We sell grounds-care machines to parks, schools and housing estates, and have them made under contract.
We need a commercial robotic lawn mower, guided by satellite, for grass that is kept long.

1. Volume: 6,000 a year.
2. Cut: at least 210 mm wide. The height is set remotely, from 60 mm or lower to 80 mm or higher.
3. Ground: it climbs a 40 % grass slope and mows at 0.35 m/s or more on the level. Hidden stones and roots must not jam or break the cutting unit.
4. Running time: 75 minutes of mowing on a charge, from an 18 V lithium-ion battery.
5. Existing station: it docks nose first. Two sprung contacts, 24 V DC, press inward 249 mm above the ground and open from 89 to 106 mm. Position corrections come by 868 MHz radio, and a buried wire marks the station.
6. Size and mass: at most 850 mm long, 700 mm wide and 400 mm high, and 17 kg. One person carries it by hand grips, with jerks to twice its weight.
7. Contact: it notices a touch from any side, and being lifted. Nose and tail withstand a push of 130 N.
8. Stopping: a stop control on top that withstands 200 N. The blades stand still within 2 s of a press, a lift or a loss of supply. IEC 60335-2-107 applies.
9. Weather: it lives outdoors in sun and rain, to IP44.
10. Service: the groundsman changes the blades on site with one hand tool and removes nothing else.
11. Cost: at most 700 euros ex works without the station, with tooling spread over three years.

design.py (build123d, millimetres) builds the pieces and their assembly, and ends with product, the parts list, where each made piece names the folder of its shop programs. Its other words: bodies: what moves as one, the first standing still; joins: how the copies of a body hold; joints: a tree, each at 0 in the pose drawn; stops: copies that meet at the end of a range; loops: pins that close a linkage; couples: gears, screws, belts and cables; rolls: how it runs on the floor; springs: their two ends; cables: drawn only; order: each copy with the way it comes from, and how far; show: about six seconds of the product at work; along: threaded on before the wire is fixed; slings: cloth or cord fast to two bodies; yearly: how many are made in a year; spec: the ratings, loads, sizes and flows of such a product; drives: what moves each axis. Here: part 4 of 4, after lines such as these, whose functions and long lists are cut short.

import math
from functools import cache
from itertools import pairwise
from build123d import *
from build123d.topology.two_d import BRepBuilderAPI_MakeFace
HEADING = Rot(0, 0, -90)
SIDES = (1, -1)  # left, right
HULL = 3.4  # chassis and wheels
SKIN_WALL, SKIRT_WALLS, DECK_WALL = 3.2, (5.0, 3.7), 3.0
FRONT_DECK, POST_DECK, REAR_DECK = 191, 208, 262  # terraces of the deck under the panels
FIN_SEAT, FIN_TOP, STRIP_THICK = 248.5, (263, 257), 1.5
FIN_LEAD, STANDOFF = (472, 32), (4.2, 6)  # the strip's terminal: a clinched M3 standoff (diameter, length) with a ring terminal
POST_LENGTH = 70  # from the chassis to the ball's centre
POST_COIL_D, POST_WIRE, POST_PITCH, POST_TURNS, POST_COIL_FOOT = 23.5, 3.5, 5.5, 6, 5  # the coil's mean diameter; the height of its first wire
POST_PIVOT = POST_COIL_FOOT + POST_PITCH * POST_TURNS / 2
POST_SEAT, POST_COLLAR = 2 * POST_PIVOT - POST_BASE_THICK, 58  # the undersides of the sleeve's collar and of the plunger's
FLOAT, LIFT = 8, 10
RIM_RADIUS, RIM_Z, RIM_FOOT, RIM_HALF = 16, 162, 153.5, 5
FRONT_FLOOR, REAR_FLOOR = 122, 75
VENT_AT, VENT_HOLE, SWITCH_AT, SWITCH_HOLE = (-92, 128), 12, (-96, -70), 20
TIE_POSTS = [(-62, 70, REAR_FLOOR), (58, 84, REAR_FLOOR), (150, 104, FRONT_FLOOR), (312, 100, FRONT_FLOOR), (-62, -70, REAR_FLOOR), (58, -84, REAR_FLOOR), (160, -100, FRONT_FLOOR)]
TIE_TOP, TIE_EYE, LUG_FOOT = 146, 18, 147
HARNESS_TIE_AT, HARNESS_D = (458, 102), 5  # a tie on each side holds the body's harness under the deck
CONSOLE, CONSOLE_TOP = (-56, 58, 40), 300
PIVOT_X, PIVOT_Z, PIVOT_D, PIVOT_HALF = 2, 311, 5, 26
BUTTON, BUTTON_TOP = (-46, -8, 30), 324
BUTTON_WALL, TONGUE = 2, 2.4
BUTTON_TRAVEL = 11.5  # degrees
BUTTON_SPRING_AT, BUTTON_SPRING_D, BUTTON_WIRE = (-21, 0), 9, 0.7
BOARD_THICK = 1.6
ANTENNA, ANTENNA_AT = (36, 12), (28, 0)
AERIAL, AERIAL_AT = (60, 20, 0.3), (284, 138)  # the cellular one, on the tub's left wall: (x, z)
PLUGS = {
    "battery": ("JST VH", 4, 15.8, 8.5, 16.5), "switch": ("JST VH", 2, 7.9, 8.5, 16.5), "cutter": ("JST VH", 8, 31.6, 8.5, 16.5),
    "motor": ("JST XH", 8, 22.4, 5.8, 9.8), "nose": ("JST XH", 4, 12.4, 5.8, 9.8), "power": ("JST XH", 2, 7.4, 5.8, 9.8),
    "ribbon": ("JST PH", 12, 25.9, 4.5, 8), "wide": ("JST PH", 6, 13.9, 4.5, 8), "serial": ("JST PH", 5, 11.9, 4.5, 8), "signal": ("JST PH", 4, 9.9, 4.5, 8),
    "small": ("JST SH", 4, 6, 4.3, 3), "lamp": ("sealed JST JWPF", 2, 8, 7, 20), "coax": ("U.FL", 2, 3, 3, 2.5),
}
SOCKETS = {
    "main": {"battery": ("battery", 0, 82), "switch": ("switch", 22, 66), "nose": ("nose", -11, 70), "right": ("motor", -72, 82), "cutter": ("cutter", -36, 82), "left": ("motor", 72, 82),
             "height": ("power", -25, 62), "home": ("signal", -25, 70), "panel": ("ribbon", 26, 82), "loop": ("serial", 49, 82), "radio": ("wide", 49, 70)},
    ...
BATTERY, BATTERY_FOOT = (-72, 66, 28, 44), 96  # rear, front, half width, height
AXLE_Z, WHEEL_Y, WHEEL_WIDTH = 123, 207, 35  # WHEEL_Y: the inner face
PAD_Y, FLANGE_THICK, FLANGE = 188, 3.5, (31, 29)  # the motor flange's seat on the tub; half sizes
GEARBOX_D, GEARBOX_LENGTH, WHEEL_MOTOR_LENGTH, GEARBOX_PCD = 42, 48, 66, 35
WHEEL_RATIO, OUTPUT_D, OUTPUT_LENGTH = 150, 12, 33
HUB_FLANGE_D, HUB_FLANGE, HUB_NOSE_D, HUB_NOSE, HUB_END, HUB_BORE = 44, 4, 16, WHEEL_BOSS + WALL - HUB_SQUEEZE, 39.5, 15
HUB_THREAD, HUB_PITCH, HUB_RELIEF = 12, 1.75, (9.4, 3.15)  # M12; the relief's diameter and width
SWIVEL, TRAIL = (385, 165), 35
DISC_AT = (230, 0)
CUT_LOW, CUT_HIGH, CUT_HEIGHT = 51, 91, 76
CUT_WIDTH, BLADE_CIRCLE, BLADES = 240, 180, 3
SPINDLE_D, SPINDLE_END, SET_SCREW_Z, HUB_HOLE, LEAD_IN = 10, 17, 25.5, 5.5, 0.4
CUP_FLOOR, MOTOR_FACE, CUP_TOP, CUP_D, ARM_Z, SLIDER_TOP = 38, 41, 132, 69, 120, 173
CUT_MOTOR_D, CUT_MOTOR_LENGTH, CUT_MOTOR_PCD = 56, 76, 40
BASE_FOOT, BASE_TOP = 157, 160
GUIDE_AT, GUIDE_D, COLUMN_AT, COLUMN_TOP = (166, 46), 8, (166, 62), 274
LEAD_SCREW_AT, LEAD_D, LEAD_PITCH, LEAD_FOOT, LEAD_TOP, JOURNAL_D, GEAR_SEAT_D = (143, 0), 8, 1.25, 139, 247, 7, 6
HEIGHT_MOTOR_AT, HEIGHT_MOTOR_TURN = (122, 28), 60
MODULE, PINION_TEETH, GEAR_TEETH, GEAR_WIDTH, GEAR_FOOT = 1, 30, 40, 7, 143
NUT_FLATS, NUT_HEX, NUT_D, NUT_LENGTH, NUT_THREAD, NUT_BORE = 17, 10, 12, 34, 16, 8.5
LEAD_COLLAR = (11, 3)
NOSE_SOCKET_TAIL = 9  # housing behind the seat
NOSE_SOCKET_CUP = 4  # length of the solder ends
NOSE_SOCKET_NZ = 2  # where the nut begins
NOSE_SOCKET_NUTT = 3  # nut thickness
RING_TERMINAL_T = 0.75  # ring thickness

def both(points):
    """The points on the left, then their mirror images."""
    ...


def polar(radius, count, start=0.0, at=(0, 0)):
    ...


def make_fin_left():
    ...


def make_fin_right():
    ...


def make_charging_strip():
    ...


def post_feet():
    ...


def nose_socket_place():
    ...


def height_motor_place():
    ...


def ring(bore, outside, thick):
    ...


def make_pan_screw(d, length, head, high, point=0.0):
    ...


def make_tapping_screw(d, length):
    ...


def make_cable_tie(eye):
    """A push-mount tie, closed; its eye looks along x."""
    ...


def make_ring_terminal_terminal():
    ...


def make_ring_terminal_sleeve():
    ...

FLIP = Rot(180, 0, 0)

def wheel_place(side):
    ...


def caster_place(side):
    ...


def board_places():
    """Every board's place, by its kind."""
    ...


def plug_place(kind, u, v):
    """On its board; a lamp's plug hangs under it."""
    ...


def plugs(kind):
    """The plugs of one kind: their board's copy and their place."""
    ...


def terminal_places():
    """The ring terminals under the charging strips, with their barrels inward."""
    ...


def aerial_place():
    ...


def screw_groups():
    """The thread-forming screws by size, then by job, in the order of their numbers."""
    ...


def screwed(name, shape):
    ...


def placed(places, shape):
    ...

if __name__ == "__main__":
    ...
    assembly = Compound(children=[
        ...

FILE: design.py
        *placed([Pos(*p, FRONT_DECK - DECK_WALL) * Rot(0, 0, 90) * FLIP for p in both([HARNESS_TIE_AT])], make_cable_tie(HARNESS_D)),  # Harness tie
        HEADING * make_fin_left(),  # Left fin-1
        HEADING * make_fin_right(),  # Right fin-1
        *placed([Pos(0, 0, FIN_SEAT), Pos(0, 0, FIN_SEAT + STRIP_THICK) * FLIP], make_charging_strip()),  # Charging strip
        *placed([Pos(*p, FIN_SEAT + STRIP_THICK) * FLIP for p in both([FIN_LEAD])], ring(3, *STANDOFF)),  # Strip standoff
        *placed(terminal_places(), make_ring_terminal_terminal()),  # Ring terminal
        *placed(terminal_places(), make_ring_terminal_sleeve()),  # Terminal sleeve
        *placed([p * Pos(0, 0, RING_TERMINAL_T) for p in terminal_places()], make_pan_screw(3, 5, 5.6, 2.4)),  # Terminal screw
        *screwed("Screw 4.2x16", make_tapping_screw(4.2, 16)),  # Screw 4.2x16
        *screwed("Screw 3.5x13", make_tapping_screw(3.5, 13)),  # Screw 3.5x13
        *screwed("Screw 2.9x16", make_tapping_screw(2.9, 16)),  # Screw 2.9x16
        *screwed("Screw 2.9x13", make_tapping_screw(2.9, 13)),  # Screw 2.9x13
        *screwed("Screw 2.2x6.5", make_tapping_screw(2.2, 6.5)),  # Screw 2.2x6.5
    ])


# ================================================================ product
def at(p, z=None):
    """A point or a direction in the product's frame."""
    x, y, *rest = tuple(p.position) if isinstance(p, Location) else tuple(p)
    return [round(y, 3), round(-x, 3), round(rest[0] if z is None else z, 3)]


def copies(name, *numbers):
    return [f"{name}-{k}" for k in (range(1, numbers[0] + 1) if len(numbers) == 1 else numbers)]


def screws(job):
    for name, jobs in screw_groups().items():
        names = [(j, f"{name}-{k}") for k, j in enumerate((j for j, places in jobs.items() for _ in places), 1)]
        if job in jobs:
            return [n for j, n in names if j == job]


def plugs_on(board):
    return [f"{kind.title()} plug-{k}" for kind in PLUGS for k, (its, _) in enumerate(plugs(kind), 1) if its == board]


def made(material, finish, folder=None, **more):
    return {"material": material, "finish": finish, "folder": folder, **more}


def bought(name, material, finish, grams, **more):
    return {"bought": name, "material": material, "finish": finish, "grams": grams, **more}


def thread(male, d, pitch, start, end):
    return {"male": male, "d": d, "pitch": pitch, "from": list(start), "to": list(end)}


def tapped(d, pitch, points, z0, z1):
    return [thread(False, d, pitch, (*p, z0), (*p, z1)) for p in points]


def put(names, way=None, travel=40, **more):
    return {"put": [names] if isinstance(names, str) else names, **({"from": at(way), "travel": travel} if way else {}), **more}


def group(name, *steps):
    return {"group": name, "steps": list(steps)}


def bearing(k):
    return [f"Bearing outer-{k}", f"Bearing inner-{k}"]


def hinge(name, on, point, axis, **more):
    return {"name": name, "type": "hinge", "on": on, "moves": name, "at": at(point), "axis": at(axis), **more}


UP, DOWN, AHEAD, ASTERN, LEFT = (0, 0, 1), (0, 0, -1), (1, 0, 0), (-1, 0, 0), (0, 1, 0)
HANDS = [(1, "left", 1), (2, "right", -1)]
GREY, DARK, BLACK, ORANGE = "#58595b plastic", "#38393b plastic", "#1d1d1f plastic", "#ff6a13 plastic"
WHEEL_MOTOR = "brushless planetary gear motor 42 mm, 18 V, 150:1, 31 rpm, 5 N m, Hall sensors"
CUTTING_MOTOR = "brushless motor 56 mm, 18 V, 2300 rpm, 0.17 N m peak, Hall sensors, two 6000 bearings"
SEALED_BEARING, SEALED_SKID_BEARING = "ball bearing 608-2RS, 8 x 22 x 7", "ball bearing 6000-2RS, 10 x 26 x 8"
NOSE_SOCKET = "circular connector M12 A, 4 pins, panel, rear mount, 250 V, 4 A"
RING_TERMINAL = "crimp ring terminal M3, red, 0.5-1.5 mm2"
HEIGHT_MOTOR = "gear motor 37 mm, 24 V, 200 rpm, 0.18 N m"

# The boards are coated against damp. Machine screws get thread locker, and the wheel nuts 15 N m.
# The magnets are N42, nickel plated, and go in with their marked south poles down.
PIECES = {
    "Shell": made("ASA", GREY), "Top panel": made("ASA", ORANGE), "Antenna cover": made("ASA", GREY), "Bumper": made("TPU", "#2b2c2e plastic"), "Bumper frame": made("PP-GF30", BLACK), "Rear skirt": made("PP", GREY),
    "Light lens": made("PC", "clear"), "Left fin": made("ASA", DARK), "Right fin": made("ASA", DARK), "Charging strip": made("phosphor bronze", "phosphor bronze"), "Grommet": made("rubber EPDM", "black rubber"),
    "Post foot": made("PA6", BLACK), "Post spring": made("stainless spring steel 301", "stainless steel"), "Post sleeve": made("PA6", BLACK), "Post plunger": made("PBT-GF30", "white plastic"),

    "Tub": made("PC-ABS", DARK), "Upper chassis": made("PC-ABS", DARK), "Battery bracket": made("PP-GF30", DARK), "Board clip": made("PA6", BLACK),
    "Stop button": made("ASA", "#f0441c plastic"), "Button spring": made("stainless steel 304", "stainless steel"), "Console hatch": made("PC", "#2c343c plastic"),
    **{f"{board.title()} board": made("FR4", "green plastic") for board in SOCKETS},
    "Motor flange": made("PA6-GF30", BLACK), "Wheel hub": made("aluminium 6061-T6", "aluminium", threads=[thread(True, HUB_THREAD, HUB_PITCH, (0, 0, HUB_NOSE + HUB_RELIEF[1]), (0, 0, HUB_END))]),
    "Wheel": made("PP", DARK), "Tread": made("TPE", "#2b2c2e rubber"), "Wheel disc": made("PP", "#a4a5a7 plastic"), "Hub cap": made("PP", "#48494b plastic"),
    "Left caster rod": made("mild steel S235", "zinc steel"), "Right caster rod": made("mild steel S235", "zinc steel"), "Rod collar": made("mild steel S235", "zinc steel"), "Caster half": made("PP", "#48494b plastic"),
    "Caster tyre": made("TPE", "#2b2c2e rubber"), "Swivel spacer": made("aluminium 6063-T6", "aluminium"),
    "Tower": made("PA6-GF30", BLACK), "Tower cap": made("PA6-GF30", BLACK), "Guide rod": made("stainless steel 304", "stainless steel"), "Carriage": made("PA6-GF30", BLACK),
    "Pinion": made("PA6", "white plastic"), "Screw gear": made("acetal (POM)", "white plastic"), "Nut spring": made("stainless steel 304", "stainless steel"),
    "Lead screw": made("stainless steel 304", "stainless steel", threads=[thread(True, LEAD_D, LEAD_PITCH, (0, 0, LEAD_COLLAR[1] + 2), (0, 0, LEAD_TOP - BASE_TOP))]),
    "Lead nut": made("acetal (POM)", "white plastic", threads=tapped(LEAD_D, LEAD_PITCH, [(0, 0)], 0, NUT_THREAD)),
    "Bellows": made("rubber EPDM", "black rubber"), "Bellows ring": made("PA6-GF30", BLACK), "Disc hub": made("aluminium 6061-T6", "aluminium"), "Cutting disc": made("PA6-GF30", BLACK),
    "Blade": made("steel C45", "steel"), "Skid hub": made("PA6-GF30", BLACK), "Skid plate": made("aluminium 5052-H32", "aluminium"), "Skid cap": made("PA6-GF30", BLACK),
    "Wheel motor": bought(WHEEL_MOTOR, "steel", "zinc steel", 480, threads=tapped(3, 0.5, polar(GEARBOX_PCD / 2, 4, 45), 0, -6)),
    "Wheel rotor": bought(WHEEL_MOTOR, "steel", "steel", 90), "Wheel gear output": bought(WHEEL_MOTOR, "steel", "steel", 180),
    "Cutting motor": bought(CUTTING_MOTOR, "steel", "zinc steel", 420, threads=tapped(4, 0.7, polar(CUT_MOTOR_PCD / 2, 4, 45), MOTOR_FACE, MOTOR_FACE + 7)),
    "Cutting rotor": bought(CUTTING_MOTOR, "steel", "steel", 190, threads=tapped(5, 0.8, [(0, 0)], SPINDLE_END, SPINDLE_END + 11)), "Spindle bearing": bought(CUTTING_MOTOR, "steel", "steel", 19),
    "Height motor": bought(HEIGHT_MOTOR, "steel", "zinc steel", 153, threads=tapped(3, 0.5, polar(15.5, 6, 30, (0, -7)), 0, -3)), "Height motor shaft": bought(HEIGHT_MOTOR, "steel", "steel", 7),
    "Battery": bought("lithium-ion battery pack 18 V 4 Ah, ten 18650 cells, with protection circuit and thermistor", "PVC", "#1565d8 plastic", 600),
    "Antenna": bought("active GNSS patch antenna 36 x 36 x 12, L1 and L2, 28 dB, 3.3 V 15 mA, self-adhesive, with U.FL lead", "ceramic", "#d8cdb8 plastic", 44),
    "Cellular aerial": bought("self-adhesive flexible LTE antenna 60 x 20, 698 to 960 and 1710 to 2690 MHz, with U.FL lead", "PET", BLACK, 1),
    "Keypad": bought("sealed membrane keypad with start key and status LEDs, 3.3 V", "PET", BLACK, 2),
    "Main switch": bought("sealed round snap-in rocker switch 20 mm, 24 V 10 A, IP65", "PA6", BLACK, 7),
    "Nose socket": bought(NOSE_SOCKET, "brass, nickel plated", "nickel", 17.1, threads=[thread(True, 16, 1.5, (0, 0, 0), (0, 0, 10)), thread(False, 12, 1, (0, 0, 1), (0, 0, 10))]),
    "Socket insert": bought(NOSE_SOCKET, "pa66", BLACK, 2.0), "Socket contacts": bought(NOSE_SOCKET, "brass, gold plated", "gold", 0.77),
    "Socket nut": bought(NOSE_SOCKET, "brass, nickel plated", "nickel", 2.8, threads=tapped(16, 1.5, [(0, 0)], NOSE_SOCKET_NZ, NOSE_SOCKET_NZ + NOSE_SOCKET_NUTT)),
    "Body plug": bought("circular cable plug M12 A, 4 pins, angled, 250 V, 4 A", "PA6", BLACK, 23, threads=[thread(True, 12, 1, (0, 0, 1.5), (0, 0, 10))]),
    "Ring terminal": bought(RING_TERMINAL, "copper, tinned", "tin", 0.42), "Terminal sleeve": bought(RING_TERMINAL, "pvc", "red plastic", 0.08),
    "Potting": bought("two-part polyurethane potting resin", "polyurethane resin", BLACK, 4),
    "Battery pad": bought("self-adhesive EPDM foam pad 40 x 20 x 3", "foam", "grey foam", 0.4),
    "Cord seal": bought("EPDM foam seal cord 5 mm", "foam", "grey foam", 16),
    "Vent": bought("snap-in vent with PTFE membrane, 12 mm hole", "PA6", BLACK, 1), "Cable tie": bought("push-mount cable tie 3.6 mm", "PA6", "white plastic", 1, flexible=True),
    "Harness tie": bought("push-mount cable tie 3.6 mm, weatherproof", "PA6", BLACK, 1, flexible=True),
    **{f"{kind.title()} plug": bought(f"{series} {ways}-way keyed plug and header", "PA6", "white plastic", round(length * width * high / 900, 2)) for kind, (series, ways, length, width, high) in PLUGS.items()},
    "Axle seal": bought("rotary shaft seal 12 x 22 x 7, type A, nbr", "rubber", "black rubber", 4), "Spindle seal": bought("rotary shaft seal 10 x 22 x 7, type A, nbr", "rubber", "black rubber", 4),
    "Drive pin": bought("spring pin ISO 8752 4 x 16, stainless", "stainless steel", "stainless steel", 1), "Lock washer": bought("push-on lock washer 8 mm, stainless", "stainless steel", "stainless steel", 0.5, flexible=True),
    "Gear retainer": bought("push-on lock washer 6 mm, stainless", "stainless steel", "stainless steel", 0.5, flexible=True),
    "Guide bush": bought("wrapped composite bush 8 x 10 x 8", "mild steel strip with sintered bronze and PTFE lining", "tin-plated steel", 1.7),
    "Post washer": bought("penny washer M4, 25 x 1.25, stainless", "stainless steel", "stainless steel", 4.7), "Skid washer": bought("large or penny washer ISO7093 M5, 15 x 1, zinc steel", "mild steel", "zinc steel", 1.2),
    "Nut shim": bought("shim ring DIN 988 12 x 18 x 1", "steel", "steel", 1), "Nut circlip": bought("shaft circlip DIN 471 12 x 1", "spring steel", "blackened steel", 0.5, flexible=True),
    "Blade screw": bought("mower blade shoulder screw M4 x 8", "steel", "zinc steel", 2, threads=[thread(True, 4, 0.7, (0, 0, -1), (0, 0, -8))]),
    "Flange O-ring": {"bought": "ORING 46x2.5"}, "Screw O-ring": {"bought": "ORING 4x1.5"}, "Small O-ring": {"bought": "ORING 3x1.5"}, "Magnet": {"bought": "MAGNET 5x3"}, "Post clip": {"bought": "DIN6799 6"}, "Blade insert": {"bought": "INSERT M4x8"},
    "Bearing outer": bought(SEALED_BEARING, "steel", "steel", 8), "Bearing inner": bought(SEALED_BEARING, "steel", "steel", 4), "Axle bearing outer": {"bought": "BEARING 6901"}, "Axle bearing inner": {"bought": "BEARING 6901"},
    "Skid bearing outer": bought(SEALED_SKID_BEARING, "steel", "steel", 13), "Skid bearing inner": bought(SEALED_SKID_BEARING, "steel", "steel", 6), "Strip standoff": {"bought": "STANDOFF M3x6"}, "Terminal screw": {"bought": "ISO7045 M3x5"},
    "Gearbox screw": {"bought": "ISO7045 M3x8"}, "Height motor screw": {"bought": "ISO7045 M3x6"}, "Cutting motor screw": {"bought": "ISO7045 M4x12"}, "Disc screw": {"bought": "ISO10642 M4x10"},
    "Hub set screw": {"bought": "ISO4026 M4x6"}, "Skid screw": {"bought": "ISO4762 M5x25"}, "Wheel washer": {"bought": "ISO7089 M12"}, "Wheel nut": {"bought": "ISO7040 M12"},
    **{name: {"bought": name.replace("Screw", "TAPPING")} for name in screw_groups()},
}
for name, piece in PIECES.items():
    if "folder" in piece:
        piece["folder"] = name.lower().replace(" ", "_")

# The lead nut gives way against its spring when the carriage meets its lower stop, or is pushed up from below; it counts as one with the carriage
# In their PTFE bushes the rods take 2 x 0.1 x 165 / 44 = 0.75 of a push at the skid plate's front edge, so the carriage doesn't lock.
TIES = copies("Cable tie", len(TIE_POSTS))
BODIES = {
    "chassis": ["Tub-1"],
    "carriage": ["Carriage-1", *copies("Guide bush", 4), "Cutting motor-1", *copies("Spindle bearing", 2), "Spindle seal-1", *copies("Screw O-ring", 4), "Bellows ring-1", *copies("Cutting motor screw", 4), "Lead nut-1", "Nut spring-1", "Nut shim-1", "Nut circlip-1", "Magnet-7"],
    "height screw": ["Lead screw-1", "Screw gear-1", "Gear retainer-2"],
    "height motor": ["Height motor shaft-1", "Pinion-1", "Gear retainer-1"],
    "cutting disc": ["Cutting rotor-1", "Disc hub-1", "Hub set screw-1", "Cutting disc-1", *copies("Disc screw", 3), *copies("Blade insert", 3), *copies("Blade screw", 3), "Skid bearing inner-1", "Skid washer-1", "Skid screw-1"],
    "skid plate": ["Skid hub-1", "Skid bearing outer-1", "Skid plate-1", "Skid cap-1", *screws("skid")],
    "stop button": ["Stop button-1", *copies("Magnet", 5, 6)],
    "shell": ["Shell-1", "Top panel-1", "Antenna cover-1", "Bumper-1", "Bumper frame-1", "Rear skirt-1", "Left fin-1", "Right fin-1", *copies("Grommet", 4), *copies("Harness tie", 2),
              *(c for n in ("Light lens", "Light board", "Potting", "Charging strip", "Strip standoff", "Ring terminal", "Terminal sleeve", "Terminal screw") for c in copies(n, 2)),
              *plugs_on("Light board-1"), *plugs_on("Light board-2"), *(s for job in ("panel", "cover", "bumper", "skirt", "lenses", "fins") for s in screws(job))],
}
# Only a plug's header is soldered, and the plug pulls out of it
# The caster halves are welded by ultrasound and the rod collars by TIG; keypad, antennas and battery pads are self-adhesive; the socket's insert comes potted in its shell.
JOINS = [
    *([g, "Tub-1", "snap"] for g in ("Vent-1", "Main switch-1")),
    *([c, "Tub-1", "press"] for c in (*TIES, *copies("Bearing outer", 4))), *([c, "Battery-1", "glue"] for c in copies("Battery pad", 2)),
    *([f"{kind.title()} plug-{k}", board, "solder"] for kind in PLUGS for k, (board, _) in enumerate(plugs(kind), 1)),
    ["Socket insert-1", "Nose socket-1", "glue"], ["Antenna-1", "Satellite board-1", "glue"], ["Cellular aerial-1", "Tub-1", "glue"], ["Keypad-1", "Upper chassis-1", "glue"], *([c, "Stop button-1", "glue"] for c in copies("Magnet", 5, 6)), ["Magnet-7", "Carriage-1", "glue"],
    *(join for k in (1, 2) for join in ([f"Potting-{k}", f"Light lens-{k}", "glue"], [f"Potting-{k}", f"Light board-{k}", "glue"], [f"Strip standoff-{k}", f"Charging strip-{k}", "press"])),
    ["Pinion-1", "Height motor shaft-1", "press"], ["Screw gear-1", "Lead screw-1", "press"], ["Gear retainer-1", "Height motor shaft-1", "press"], ["Gear retainer-2", "Lead screw-1", "press"],
    ["Spindle seal-1", "Carriage-1", "press"], ["Nut circlip-1", "Lead nut-1", "snap"], ["Skid bearing outer-1", "Skid hub-1", "press"], *([c, "Carriage-1", "press"] for c in copies("Guide bush", 4)),
    *([c, "Cutting disc-1", "press"] for c in copies("Blade insert", 3)), *([c, "Shell-1", "press"] for c in copies("Harness tie", 2)),
]
JOINTS = [
    {"name": "cutting height", "type": "slide", "on": "chassis", "moves": "carriage", "at": at(GUIDE_AT, CUT_HEIGHT + ARM_Z), "axis": at(UP), "range": [CUT_LOW - CUT_HEIGHT, CUT_HIGH - CUT_HEIGHT]},
    hinge("height screw", "chassis", (*LEAD_SCREW_AT, BASE_TOP), UP), hinge("height motor", "chassis", (*HEIGHT_MOTOR_AT, BASE_TOP), UP),
    hinge("cutting disc", "carriage", (*DISC_AT, CUT_HEIGHT + MOTOR_FACE), UP), hinge("skid plate", "cutting disc", (*DISC_AT, CUT_HEIGHT + 4), UP),
    hinge("stop button", "chassis", (PIVOT_X, 0, PIVOT_Z), (0, -1, 0), range=[0, BUTTON_TRAVEL]),
]
STOPS = [
    {"joint": "cutting height", "at": CUT_LOW - CUT_HEIGHT, "between": ["Carriage-1", "Tower-1"]}, {"joint": "cutting height", "at": CUT_HIGH - CUT_HEIGHT, "between": ["Carriage-1", "Tower cap-1"]},
    {"joint": "stop button", "at": 0, "between": ["Stop button-1", "Upper chassis-1"]}, {"joint": "stop button", "at": BUTTON_TRAVEL, "between": ["Stop button-1", "Upper chassis-1"]},
]
COUPLES = [
    {"follows": "height screw", "drive": "cutting height", "ratio": -360 / LEAD_PITCH, "between": ["Lead screw-1", "Lead nut-1"]},
    {"follows": "height motor", "drive": "height screw", "ratio": -GEAR_TEETH / PINION_TEETH, "between": ["Pinion-1", "Screw gear-1"]},
]
# The height motor has no encoder: its run is timed from the home sensor, and the screw locks itself.
DRIVES = [
    {"joint": "cutting disc", "by": ["Cutting motor-1", "Cutting rotor-1"], "rated": 0.1, "peak": 0.17, "speed": 2300 * 6},
    {"joint": "cutting height", "by": ["Height motor-1", "Height motor shaft-1"], "rated": 90, "peak": 180, "speed": 2.3},
]
LOOPS = []
for k, p in enumerate(polar(BLADE_CIRCLE / 2, BLADES, 0, DISC_AT), 1):
    BODIES[f"blade {k}"] = [f"Blade-{k}"]
    JOINTS.append(hinge(f"blade {k}", "cutting disc", (*p, CUT_HEIGHT), UP, holds_by="load"))  # flung outward by the disc's speed
for k, hand, s in HANDS:
    upper, lower = 2 * k, 2 * k - 1
    BODIES[f"{hand} wheel"] = [f"{n}-{k}" for n in ("Wheel gear output", "Axle bearing inner", "Wheel hub", "Drive pin", "Wheel", "Tread", "Wheel disc", "Wheel washer", "Wheel nut", "Hub cap")]
    BODIES[f"{hand} rotor"] = [f"Wheel rotor-{k}"]
    BODIES[f"{hand} swivel"] = [f"{hand.title()} caster rod-1", f"Swivel spacer-{k}", *copies("Bearing inner", lower, upper, lower + 4, upper + 4), *copies("Rod collar", k, k + 2), *copies("Lock washer", k, k + 2)]
    BODIES[f"{hand} caster"] = [f"Caster tyre-{k}", *copies("Caster half", lower, upper), *copies("Bearing outer", lower + 4, upper + 4)]
    JOINTS += [hinge(f"{hand} wheel", "chassis", (0, s * PAD_Y, AXLE_Z), LEFT), hinge(f"{hand} rotor", "chassis", (0, s * (PAD_Y - GEARBOX_LENGTH), AXLE_Z), LEFT),
               hinge(f"{hand} swivel", "chassis", (SWIVEL[0], s * SWIVEL[1], RIM_FOOT), UP), hinge(f"{hand} caster", f"{hand} swivel", caster_place(s), LEFT)]
    COUPLES.append({"follows": f"{hand} rotor", "drive": f"{hand} wheel", "ratio": WHEEL_RATIO, "between": [f"Wheel rotor-{k}", f"Wheel gear output-{k}"], "unit": True})
    DRIVES.append({"joint": f"{hand} wheel", "by": [f"Wheel motor-{k}", f"Wheel rotor-{k}"], "rated": 5, "peak": 9, "speed": 31 * 6})
    JOINS += [[f"Axle bearing outer-{k}", f"Motor flange-{k}", "press"], [f"Axle seal-{k}", f"Motor flange-{k}", "press"], [f"Axle bearing inner-{k}", f"Wheel gear output-{k}", "press"], [f"Drive pin-{k}", f"Wheel hub-{k}", "press"],
              [f"Tread-{k}", f"Wheel-{k}", "overmould"], [f"Hub cap-{k}", f"Wheel disc-{k}", "snap"], [f"Caster half-{lower}", f"Caster half-{upper}", "weld"], [f"Caster tyre-{k}", f"Caster half-{lower}", "press"],
              *([f"Bearing outer-{n + 4}", f"Caster half-{n}", "press"] for n in (lower, upper)), *([c, f"{hand.title()} caster rod-1", how] for n, how in (("Rod collar", "weld"), ("Lock washer", "press")) for c in copies(n, k, k + 2))]

# Each post leans on its spring in a collision, and its plunger slides up when the shell is lifted.
# Carried by its grips, the shell holds the chassis through washer, screw, plunger, clip, sleeve, spring and foot; each is caught in the next.
LEAN = round(math.degrees(FLOAT / (POST_LENGTH - POST_PIVOT)))
for k, (x, y, z) in enumerate(post_feet(), 1):
    BODIES[f"post {k}"] = [f"Post sleeve-{k}"]
    BODIES[f"plunger {k}"] = [f"Post plunger-{k}", f"Post clip-{k}", f"Magnet-{k}", f"Post washer-{k}", screws("post tops")[k - 1]]
    JOINTS += [{"name": f"post {k}", "type": "ball", "on": "chassis", "moves": f"post {k}", "at": at((x, y, z + POST_PIVOT)), "axis": at(UP), "range": {"tilt": [-LEAN, LEAN], "lean": [-LEAN, LEAN], "turn": [0, 0]}, "flexes": f"Post spring-{k}"},
               {"name": f"lift {k}", "type": "slide", "on": f"post {k}", "moves": f"plunger {k}", "at": at((x, y, z + POST_COLLAR)), "axis": at(UP), "range": [0, LIFT]}]
    STOPS += [{"joint": f"lift {k}", "at": 0, "between": [f"Post plunger-{k}", f"Post sleeve-{k}"]}, {"joint": f"lift {k}", "at": LIFT, "between": [f"Post clip-{k}", f"Post sleeve-{k}"]}]
    JOINS += [[f"Post spring-{k}", f"Post foot-{k}", "press"], [f"Post spring-{k}", f"Post sleeve-{k}", "press"], [f"Magnet-{k}", f"Post plunger-{k}", "glue"], [f"Post clip-{k}", f"Post plunger-{k}", "snap"], [f"Grommet-{k}", "Shell-1", "snap"]]
    if k == 1:
        JOINTS.append({"name": "shell", "type": "ball", "on": "plunger 1", "moves": "shell", "at": at((x, y, z + POST_LENGTH)), "axis": at(UP), "range": {"tilt": [-LEAN, LEAN], "lean": [-LEAN, LEAN], "turn": [-1, 1]}})
    else:
        LOOPS.append({"between": [f"plunger {k}", "shell"], "type": "ball", "at": at((x, y, z + POST_LENGTH)), "axis": at(UP)})


def with_plugs(board):
    return group(board, put(board), put(plugs_on(board), normal(board), 20))


def normal(board):
    kind, number = board.lower().split(" board-")
    return tuple(Plane(board_places()[kind][int(number) - 1] * plug_place(*next(iter(SOCKETS[kind].values())))).z_dir)


def post_steps(k):
    """Spring and foot are wound on."""
    wound = {"lead": POST_PITCH, "at": at(post_feet()[k - 1])}
    return [group(f"plunger {k}", put(f"Post plunger-{k}"), put(f"Magnet-{k}", DOWN, 10)),
            group(f"post {k}", put(f"Post sleeve-{k}"), put(f"@plunger {k}", UP, 60), put(f"Post clip-{k}", ASTERN, 15), put(f"Post spring-{k}", DOWN, 40, **wound), put(f"Post foot-{k}", DOWN, 15, **wound))]


def lamp_steps(k):
    board = f"Light board-{k}"
    return [with_plugs(board), group(f"lamp {k}", put(f"Light lens-{k}"), put(f"@{board}", DOWN, 10), put(f"Potting-{k}", in_place="poured")),
            group(f"strip {k}", put(f"Charging strip-{k}"), put(f"Strip standoff-{k}", UP, 10))]


def drive_steps(k, hand, s):
    out, within, four = (0, s, 0), (0, -s, 0), range(4 * k - 3, 4 * k + 1)
    return [group(f"{hand} flange", put(f"Motor flange-{k}"), put([f"Axle bearing outer-{k}", f"Axle bearing inner-{k}"], within, 20), put(f"Axle seal-{k}", out, 15), put([f"Flange O-ring-{k}", *copies("Small O-ring", *four)], within, 15)),
            group(f"{hand} drive", put([f"Wheel motor-{k}", f"Wheel rotor-{k}", f"Wheel gear output-{k}"]), put(f"@{hand} flange", out, 50), put(copies("Gearbox screw", *four), out, 25)),
            put(f"@{hand} drive", out, 140), put(screws(f"{hand} flange"), out, 25), put(f"Wheel hub-{k}", out, 30), put(f"Drive pin-{k}", tuple(Plane(wheel_place(s)).x_dir), 40)]


def running_gear_steps(k, hand, s):
    out, within, a, b = (0, s, 0), (0, -s, 0), 2 * k - 1, 2 * k
    return [group(f"{hand} caster wheel", put(f"Caster half-{a}"), put(f"Caster tyre-{k}", within, 30), put(f"Caster half-{b}", within, 30), put(bearing(a + 4), out, 20), put(bearing(b + 4), within, 20)),
            group(f"{hand} rod", put(f"{hand.title()} caster rod-1"), put(f"Rod collar-{k}", UP, 50), put(f"Rod collar-{k + 2}", within, 45)),
            group(f"{hand} caster", put(f"@{hand} rod"), put(f"@{hand} caster wheel", within, 45), put(f"Lock washer-{k + 2}", within, 10)),
            put(f"@{hand} caster", DOWN, 60), put(f"Lock washer-{k}", UP, 15),
            group(f"{hand} wheel", put(f"Wheel-{k}"), put(f"Tread-{k}", out, 45)), put(f"@{hand} wheel", out, 50), *(put(f"{n}-{k}", out, 35) for n in ("Wheel disc", "Wheel washer", "Wheel nut", "Hub cap"))]


ORDER = [
    put("Tub-1"), put(bearing(1) + bearing(3), DOWN, 20), put(copies("Swivel spacer", 2), UP, 35), put(bearing(2) + bearing(4), UP, 20), put(["Vent-1", "Main switch-1"], DOWN, 35),
    put(["Nose socket-1", "Socket insert-1", "Socket contacts-1"], tuple(-Plane(nose_socket_place()).z_dir), 20), put("Socket nut-1", tuple(Plane(nose_socket_place()).z_dir), 15), put("Cellular aerial-1", tuple(Plane(aerial_place()).z_dir), 20),
    group("carriage", put("Carriage-1"), put(copies("Guide bush", 1, 3), DOWN, 15), put(copies("Guide bush", 2, 4), UP, 15), put("Spindle seal-1", UP, 110), put(copies("Screw O-ring", 4), UP, 110),
          put("Magnet-7", DOWN, 10), put("Lead nut-1", DOWN, 40), put("Nut spring-1", UP, 40), put("Nut shim-1", UP, 20), put("Nut circlip-1", UP, 20)),
    with_plugs("Sensor board-5"),
    # The lead screw is spun by its gear to draw the carriage down; only then does the pinion go on.
    group("height unit", put("Tower-1"), put("Lead screw-1", UP, 30), put("Screw gear-1", DOWN, 15), put("Gear retainer-2", DOWN, 10), put(["Height motor-1", "Height motor shaft-1"], UP, 30), put(copies("Height motor screw", 3), DOWN, 15),
          put("@Sensor board-5", UP, 20), put(screws("home"), UP, 15), put(copies("Guide rod", 2), UP, 20), put("@carriage", UP, 170), put("Pinion-1", DOWN, 20), put("Gear retainer-1", DOWN, 10),
          put(["Cutting motor-1", "Cutting rotor-1", *copies("Spindle bearing", 2)], UP, 130), put("Bellows-1", DOWN, 60), put("Bellows ring-1", DOWN, 30), put(copies("Cutting motor screw", 4), DOWN, 25)),
    put("@height unit", UP, 90), put(screws("tower"), UP, 25), put("Tower cap-1", UP, 20), put(screws("tower cap"), UP, 25),
    *(step for hand in HANDS for step in drive_steps(*hand)),
    *(step for board in ("Main board-1", "Radio board-1", "Loop board-1") for step in (with_plugs(board), put(f"@{board}", UP, 80))),
    put(copies("Board clip", 6), UP, 20), put(screws("clips"), UP, 25), put("Battery-1", UP, 80), put(copies("Battery pad", 2), UP, 10), put("Battery bracket-1", UP, 50), put(screws("bracket"), UP, 25),
    put(TIES, UP, 20), put("Cord seal-1", UP, 15),
    *(with_plugs(board) for board in (*copies("Sensor board", 4), "Panel board-1")),
    group("Satellite board-1", put("Satellite board-1"), put(["Antenna-1", *plugs_on("Satellite board-1")], UP, 20)),
    *(step for k in range(1, 5) for step in post_steps(k)),
    group("button", put("Stop button-1"), put(copies("Magnet", 5, 6), UP, 20)),
    group("upper chassis", put("Upper chassis-1"), put("Button spring-1", UP, 15), put("@button", UP, 30), put(copies("Small O-ring", 9, 10), UP, 10), put("Console hatch-1", UP, 30), put(screws("hatch"), DOWN, 20), put("Keypad-1", UP, 10),
          *(put(f"@{board}", DOWN, 140) for board in (*copies("Sensor board", 4), "Panel board-1", "Satellite board-1")), put(screws("sensors") + screws("panel board") + screws("satellite"), DOWN, 20),
          *(put(f"@post {k}", UP, 20) for k in range(1, 5)), put(screws("post feet"), UP, 20)),
    put("@upper chassis", UP, 150), put(screws("rim"), UP, 25),
    *(step for hand in HANDS for step in running_gear_steps(*hand)),
    put("Disc hub-1", DOWN, 30), put("Hub set screw-1", AHEAD, 15),
    group("disc", put("Cutting disc-1"), put(copies("Blade insert", 3), DOWN, 15)), put("@disc", DOWN, 30), put(copies("Disc screw", 3), DOWN, 20), put(copies("Blade", 3), DOWN, 10), put(copies("Blade screw", 3), DOWN, 15),
    group("skid bearing", put("Skid hub-1"), put(["Skid bearing outer-1", "Skid bearing inner-1"], DOWN, 20)), put("@skid bearing", DOWN, 20), put("Skid washer-1", DOWN, 15), put("Skid screw-1", DOWN, 35),
    put("Skid plate-1", DOWN, 15), put("Skid cap-1", DOWN, 15), put(screws("skid"), DOWN, 20),
    *lamp_steps(1), *lamp_steps(2),
    group("body", put("Shell-1"), put(copies("Grommet", 4), DOWN, 25), *(put(f"@{part} {k}", UP, 30) for part in ("lamp", "strip") for k in (1, 2)), put(screws("lenses"), UP, 20),
          put(["Left fin-1", "Right fin-1"], UP, 25), put(screws("fins"), DOWN, 20), *(put([f"Ring terminal-{k}", f"Terminal sleeve-{k}"], DOWN, 15) for k in (1, 2)), put(copies("Terminal screw", 2), DOWN, 15), put(copies("Harness tie", 2), DOWN, 15),
          put("Bumper-1", DOWN, 120), put("Bumper frame-1", DOWN, 100), put(screws("bumper"), DOWN, 25), put("Rear skirt-1", ASTERN, 110), put(screws("skirt"), DOWN, 25)),
    put("@body", UP, 290), put(copies("Post washer", 4), UP, 15), put(screws("post tops"), UP, 20), put("Body plug-1", tuple(Plane(nose_socket_place()).z_dir), 12),
    put("Top panel-1", UP, 120), put(screws("panel"), DOWN, 25), put("Antenna cover-1", UP, 90), put(screws("cover"), DOWN, 25),
]


def points_on(place, *points):
    return [tuple((place * Pos(*p)).position) for p in points]


def socket(board, name, copy=0, lift=8, along=0):
    """The last two points of a lead that ends in a plug."""
    kind, u, v = SOCKETS[board][name]
    *_, width, high = PLUGS[kind]
    ends = [(0, -width / 2 - d, high / 2) for d in (lift, 0)] if kind == "small" else [(along, 0, high + d) for d in (lift, 0)]
    return points_on(board_places()[board][copy] * plug_place(kind, u, v), *ends)


def tied(numbers, y, z):
    """Points through the eyes of cable ties, so far off their middles."""
    return [(TIE_POSTS[k][0] + dx, TIE_POSTS[k][1] + y, TIE_TOP + 3 + TIE_EYE / 2 + z) for k in numbers for dx in (-6, 6)]


def under_deck(side):
    """Points through the harness's tie on that side, from left to right."""
    x, y = HARNESS_TIE_AT
    return [(x, side * y + dy, FRONT_DECK - DECK_WALL - 3 - HARNESS_D / 2) for dy in (4, 0, -4)]


def cable(d, colour, *runs):
    """runs: a body's name, then the points that lie on it."""
    points, body = [], "chassis"
    for run in runs:
        if isinstance(run, str):
            body = run
        else:
            points += [(body, Vector(p)) for p in run]
    spots = [p for _, p in points]
    ways = [((spots[k] - spots[k - 1]).normalized() if k else Vector()) + ((spots[k + 1] - spots[k]).normalized() if k + 1 < len(spots) else Vector()) for k in range(len(spots))]
    return {"d": d, "finish": f"{colour} plastic", "through": [[b, at(p), at(w.normalized())] for (b, p), w in zip(points, ways)]}


def from_main(name):
    return socket("main", name, lift=14)[::-1]


def from_panel(name):
    return socket("panel", name)[::-1]


# Supply rails
#   18 V, 10 A fused: battery, main switch, main board.
#   Charging, 24 V from the two strips, 3 A fused: a BQ24650 on the main board gives 2.2 A and 21 V, ends the charge, and charges only from 0 to 45 C;
#     it feeds the pack's thermistor itself, so a flat pack charges too. The controller senses the strips and the charger's state, and can hold it off.
#   18 V motor rail, 8.1 A peak: from the main switch through a transistor, which conducts only while the stop chain is closed.
#   3.3 V, 2 A: step-down converter on the main board, for controller, Hall sensors, gyro, loop, radio, panel and satellite boards.
# The stop chain is closed-circuit: three transistors in series, for the button's two Hall switches and the controller, hold the motor rail and three brake relays.
#   A pressed button, a lost magnet, a broken core or a lost supply opens it. The relays then drop, part the brushless motors from their drivers, and short them:
#   the wheel motors directly, the cutting motor through 0.47 ohm in two leads, which stops the disc in 1.6 s. The controller arms the chain again only on the start key.
# Loads, their drivers or inputs, and their cables
#   Wheel motors: a DRV8313 each, whose shunt and comparator hold it to 2.5 A; the controller reads current and fault, and resets it. Eight cores: three phases and the Hall sensors, pulled up and filtered at the plug.
#   Cutting motor: the same; eight cores along the right side, with a free loop for the carriage.
#   Height motor (limited to 0.64 A): a DRV8871; two cores along the right side. Home sensor: the controller's I2C bus; four cores.
#   Stop button: two Hall switches on the panel board, each under a magnet of its own; ribbon cable.
#   Four post sensors (bump and lift), keypad and satellite board: a lead each to the panel board, then the ribbon cable. The antenna's amplifier is fed through its coaxial lead.
#   Loop board (five cores) and radio board (six): along the left side; the rear loop coil is on the main board.
#   Lights (50 mA, behind a 0.2 A resettable fuse): a transistor. Their two cores and the two charging cores run along the left side to the socket in the nose.
#   The body's harness is one made-up part: the M12 plug, a sheathed lead that branches under the deck, two sealed lamp plugs and two ring terminals.
MOTOR_TOP = CUT_HEIGHT + MOTOR_FACE + CUT_MOTOR_LENGTH + 4
MOTOR_END = PAD_Y - GEARBOX_LENGTH - WHEEL_MOTOR_LENGTH - 6
TRUNK = [points_on(nose_socket_place(), (29, 0, 27.5), (38, 0, 27.5)), [(456, 139, 150), (456, 131, 172)], "shell", under_deck(1)]
CABLES = [
    cable(5, "red", from_main("battery"), [(-80, 4, 166), (-98, 8, 142), (-88, 10, 123), (BATTERY[0], 10, 122)]),
    cable(5, "red", from_main("switch"), [(-84, 6, 152), (-90, -46, 132), (*SWITCH_AT, REAR_FLOOR + 34), (*SWITCH_AT, REAR_FLOOR - HULL + 14)]),
    *(cable(5, "#7a4fa0", from_main(hand), tied([tie], -s * 5, 0), [(-32, s * 54, 157), (-12, s * 43, 149), (0, s * 56, AXLE_Z + 13.5), (0, s * MOTOR_END, AXLE_Z + 13.5)]) for (_, hand, s), tie in zip(HANDS, (0, 4))),
    cable(5, "yellow", from_main("cutter"), tied([4, 5, 6], -4, 0), [(205, -96, 180), (232, -76, 222)], "carriage", [(218, -34, MOTOR_TOP + 42), (209, -4, MOTOR_TOP + 24), (209, 0, MOTOR_TOP)]),
    *(cable(1.6, colour, from_main("height"), tied([4, 5], 1 + s, 5), [(92 + s, -60, 190), (100 + s, -10, 232 + s)], [tuple((height_motor_place() * Pos(s * 11, -7, z)).position) for z in (-70, -58.8)]) for s, colour in zip(SIDES, ("red", "black"))),
    cable(3.5, "white", from_main("home"), tied([4, 5], 1, -5), [(84, -56, 170)], socket("sensor", "lead", 4)),
    cable(4, "white", from_main("radio"), tied([0, 1, 2], -1.5, 6), [(182, 108, 169)], socket("radio", "main", lift=10)),
    cable(3.8, "white", from_main("loop"), tied([0, 1, 2, 3], -0.5, -6), [(360, 40, 156)], socket("loop", "main")),
    cable(5, "#6f9fe0", from_main("nose"), tied([0, 1, 2, 3], 4, 0), [(370, 88, 146)], points_on(nose_socket_place(), (0, 0, -28), (0, 0, -NOSE_SOCKET_TAIL - NOSE_SOCKET_CUP))),
    cable(HARNESS_D, "black", *TRUNK, [(468, 82, 178), (488, 86, 168), (488, 112, 158), (476, 138, 154)], socket("light", "lead", 0, 9)),
    cable(HARNESS_D, "black", *TRUNK, [(462, 60, 182), (470, 0, 182), (462, -60, 182)], under_deck(-1), [(459, -124, 175), (462, -139, 154)], socket("light", "lead", 1, 9)),
    *(cable(2.4, colour, *TRUNK, [(462, 60, 182), (467 - 6 * s, 24, 188), (472 - 14 * s, 0, 212), (472 - 9 * s, 0, 234)], points_on(place, (23, 0, 1.65), (15, 0, 1.65))) for s, colour, place in zip(SIDES, ("red", "black"), terminal_places())),
    cable(1.1, "black", socket("radio", "aerial", lift=5)[::-1], [(276, 120, 140)], points_on(aerial_place(), (0, 0, 12), (0, 0, AERIAL[2]))),
    cable(1.1, "black", points_on(board_places()["satellite"][0] * Pos(*ANTENNA_AT, BOARD_THICK), *((-ANTENNA[0] / 2 - d, -6, 3) for d in (0, 5))), [(168, -2, 306)], socket("satellite", "antenna", lift=3)),
    # The ribbon hangs in a loop, so that the upper chassis lifts far enough to unplug it.
    *(cable(1.2, "grey", socket("main", "panel", along=u)[::-1], [(-90, u - 26, 194), (-20, u - 22, 180), (40, u - 18, 192), (44, u - 14, 222), (0.7 * u - 4, 0.7 * u - 6, 246)], socket("panel", "main", along=u)) for u in range(-11, 12, 2)),
    cable(1, "grey", [(47.5, 0, CONSOLE_TOP), (47.5, 0, 296), (49, 2, 286), (46, 6, 274)], socket("panel", "keypad", lift=5)),
    cable(3.5, "white", from_panel("satellite"), [(60, -6, 266), (102, 0, 266), (113, 0, 282), (113, 0, 305), (118, 0, 313)], socket("satellite", "panel", lift=4)),
    *(cable(3.5, "white", from_panel(f"post {2 - s}"), [(70, s * 70, 250), (190, s * 98, 200), (250, s * 108, 176), (276, s * 128, 161), (285, s * 148, 164)], socket("sensor", "lead", 1 - s, 4)) for s in SIDES),
    *(cable(3.5, "white", from_panel(f"post {3 - s}"), [(-16, s * 70, 236), (6, s * 98, 180), (22, s * 117, 163), (30, s * 133, 171)], socket("sensor", "lead", 2 - s, 4)) for s in SIDES),
]

product = {
    "name": "Commercial robotic lawn mower",
    "yearly": 6000,
    "pieces": PIECES,
    "bodies": BODIES,
    "joins": JOINS,
    "joints": JOINTS,
    "stops": STOPS,
    "loops": LOOPS,
    "couples": COUPLES,
    "drives": DRIVES,
    "rolls": {"along": at(AHEAD), "wheels": [[f"{hand} wheel", f"Tread-{k}"] for k, hand, _ in HANDS] + [[f"{hand} caster", f"Caster tyre-{k}"] for k, hand, _ in HANDS]},
    "springs": [{"copy": "Button spring-1", "from": ["chassis", at(BUTTON_SPRING_AT, CONSOLE_TOP)], "to": ["stop button", at(BUTTON_SPRING_AT, BUTTON_TOP - BUTTON_WALL)]}],
    "slings": [["Bellows-1", "chassis", "carriage"]],  # a rubber bellows that folds and carries nothing
    "cables": CABLES,
    "order": ORDER,
    "show": [
        {"move": {"cutting height": CUT_LOW - CUT_HEIGHT}, "seconds": 1},
        {"light": True, "seconds": 0.3},
        {"move": {"roll": 400, "cutting disc": -2160}, "seconds": 2, "steady": True},
        {"move": {"left wheel": -120, "right wheel": 120, "left swivel": 70, "right swivel": 110, "cutting disc": -3600}, "seconds": 1.5},
        {"move": {"stop button": BUTTON_TRAVEL}, "seconds": 0.4},
        {"move": {"stop button": 0, "cutting height": CUT_HIGH - CUT_HEIGHT}, "seconds": 1},
    ],
    "spec": {
        "size": [630, 749, 351],
        "grams": 14700,
        "ip": 44,
        "volts": 18, "watts": 26, "run_hours": 1.25,
        "loads": [{"on": "Bumper-1", "newtons": 130, "way": at(ASTERN), "at": at((560, 0, 110))}, {"on": "Rear skirt-1", "newtons": 130, "way": at(AHEAD), "at": at((-190, 0, 120))},
                  *({"on": f"Post washer-{k}", "newtons": 110, "way": at(UP)} for k in (2, 4)),  # carried by the grips, with a jerk
                  {"joint": "stop button", "newtons": 200}, *({"joint": f"{hand} wheel", "newton_metres": 9} for _, hand, _ in HANDS)],
    },
}
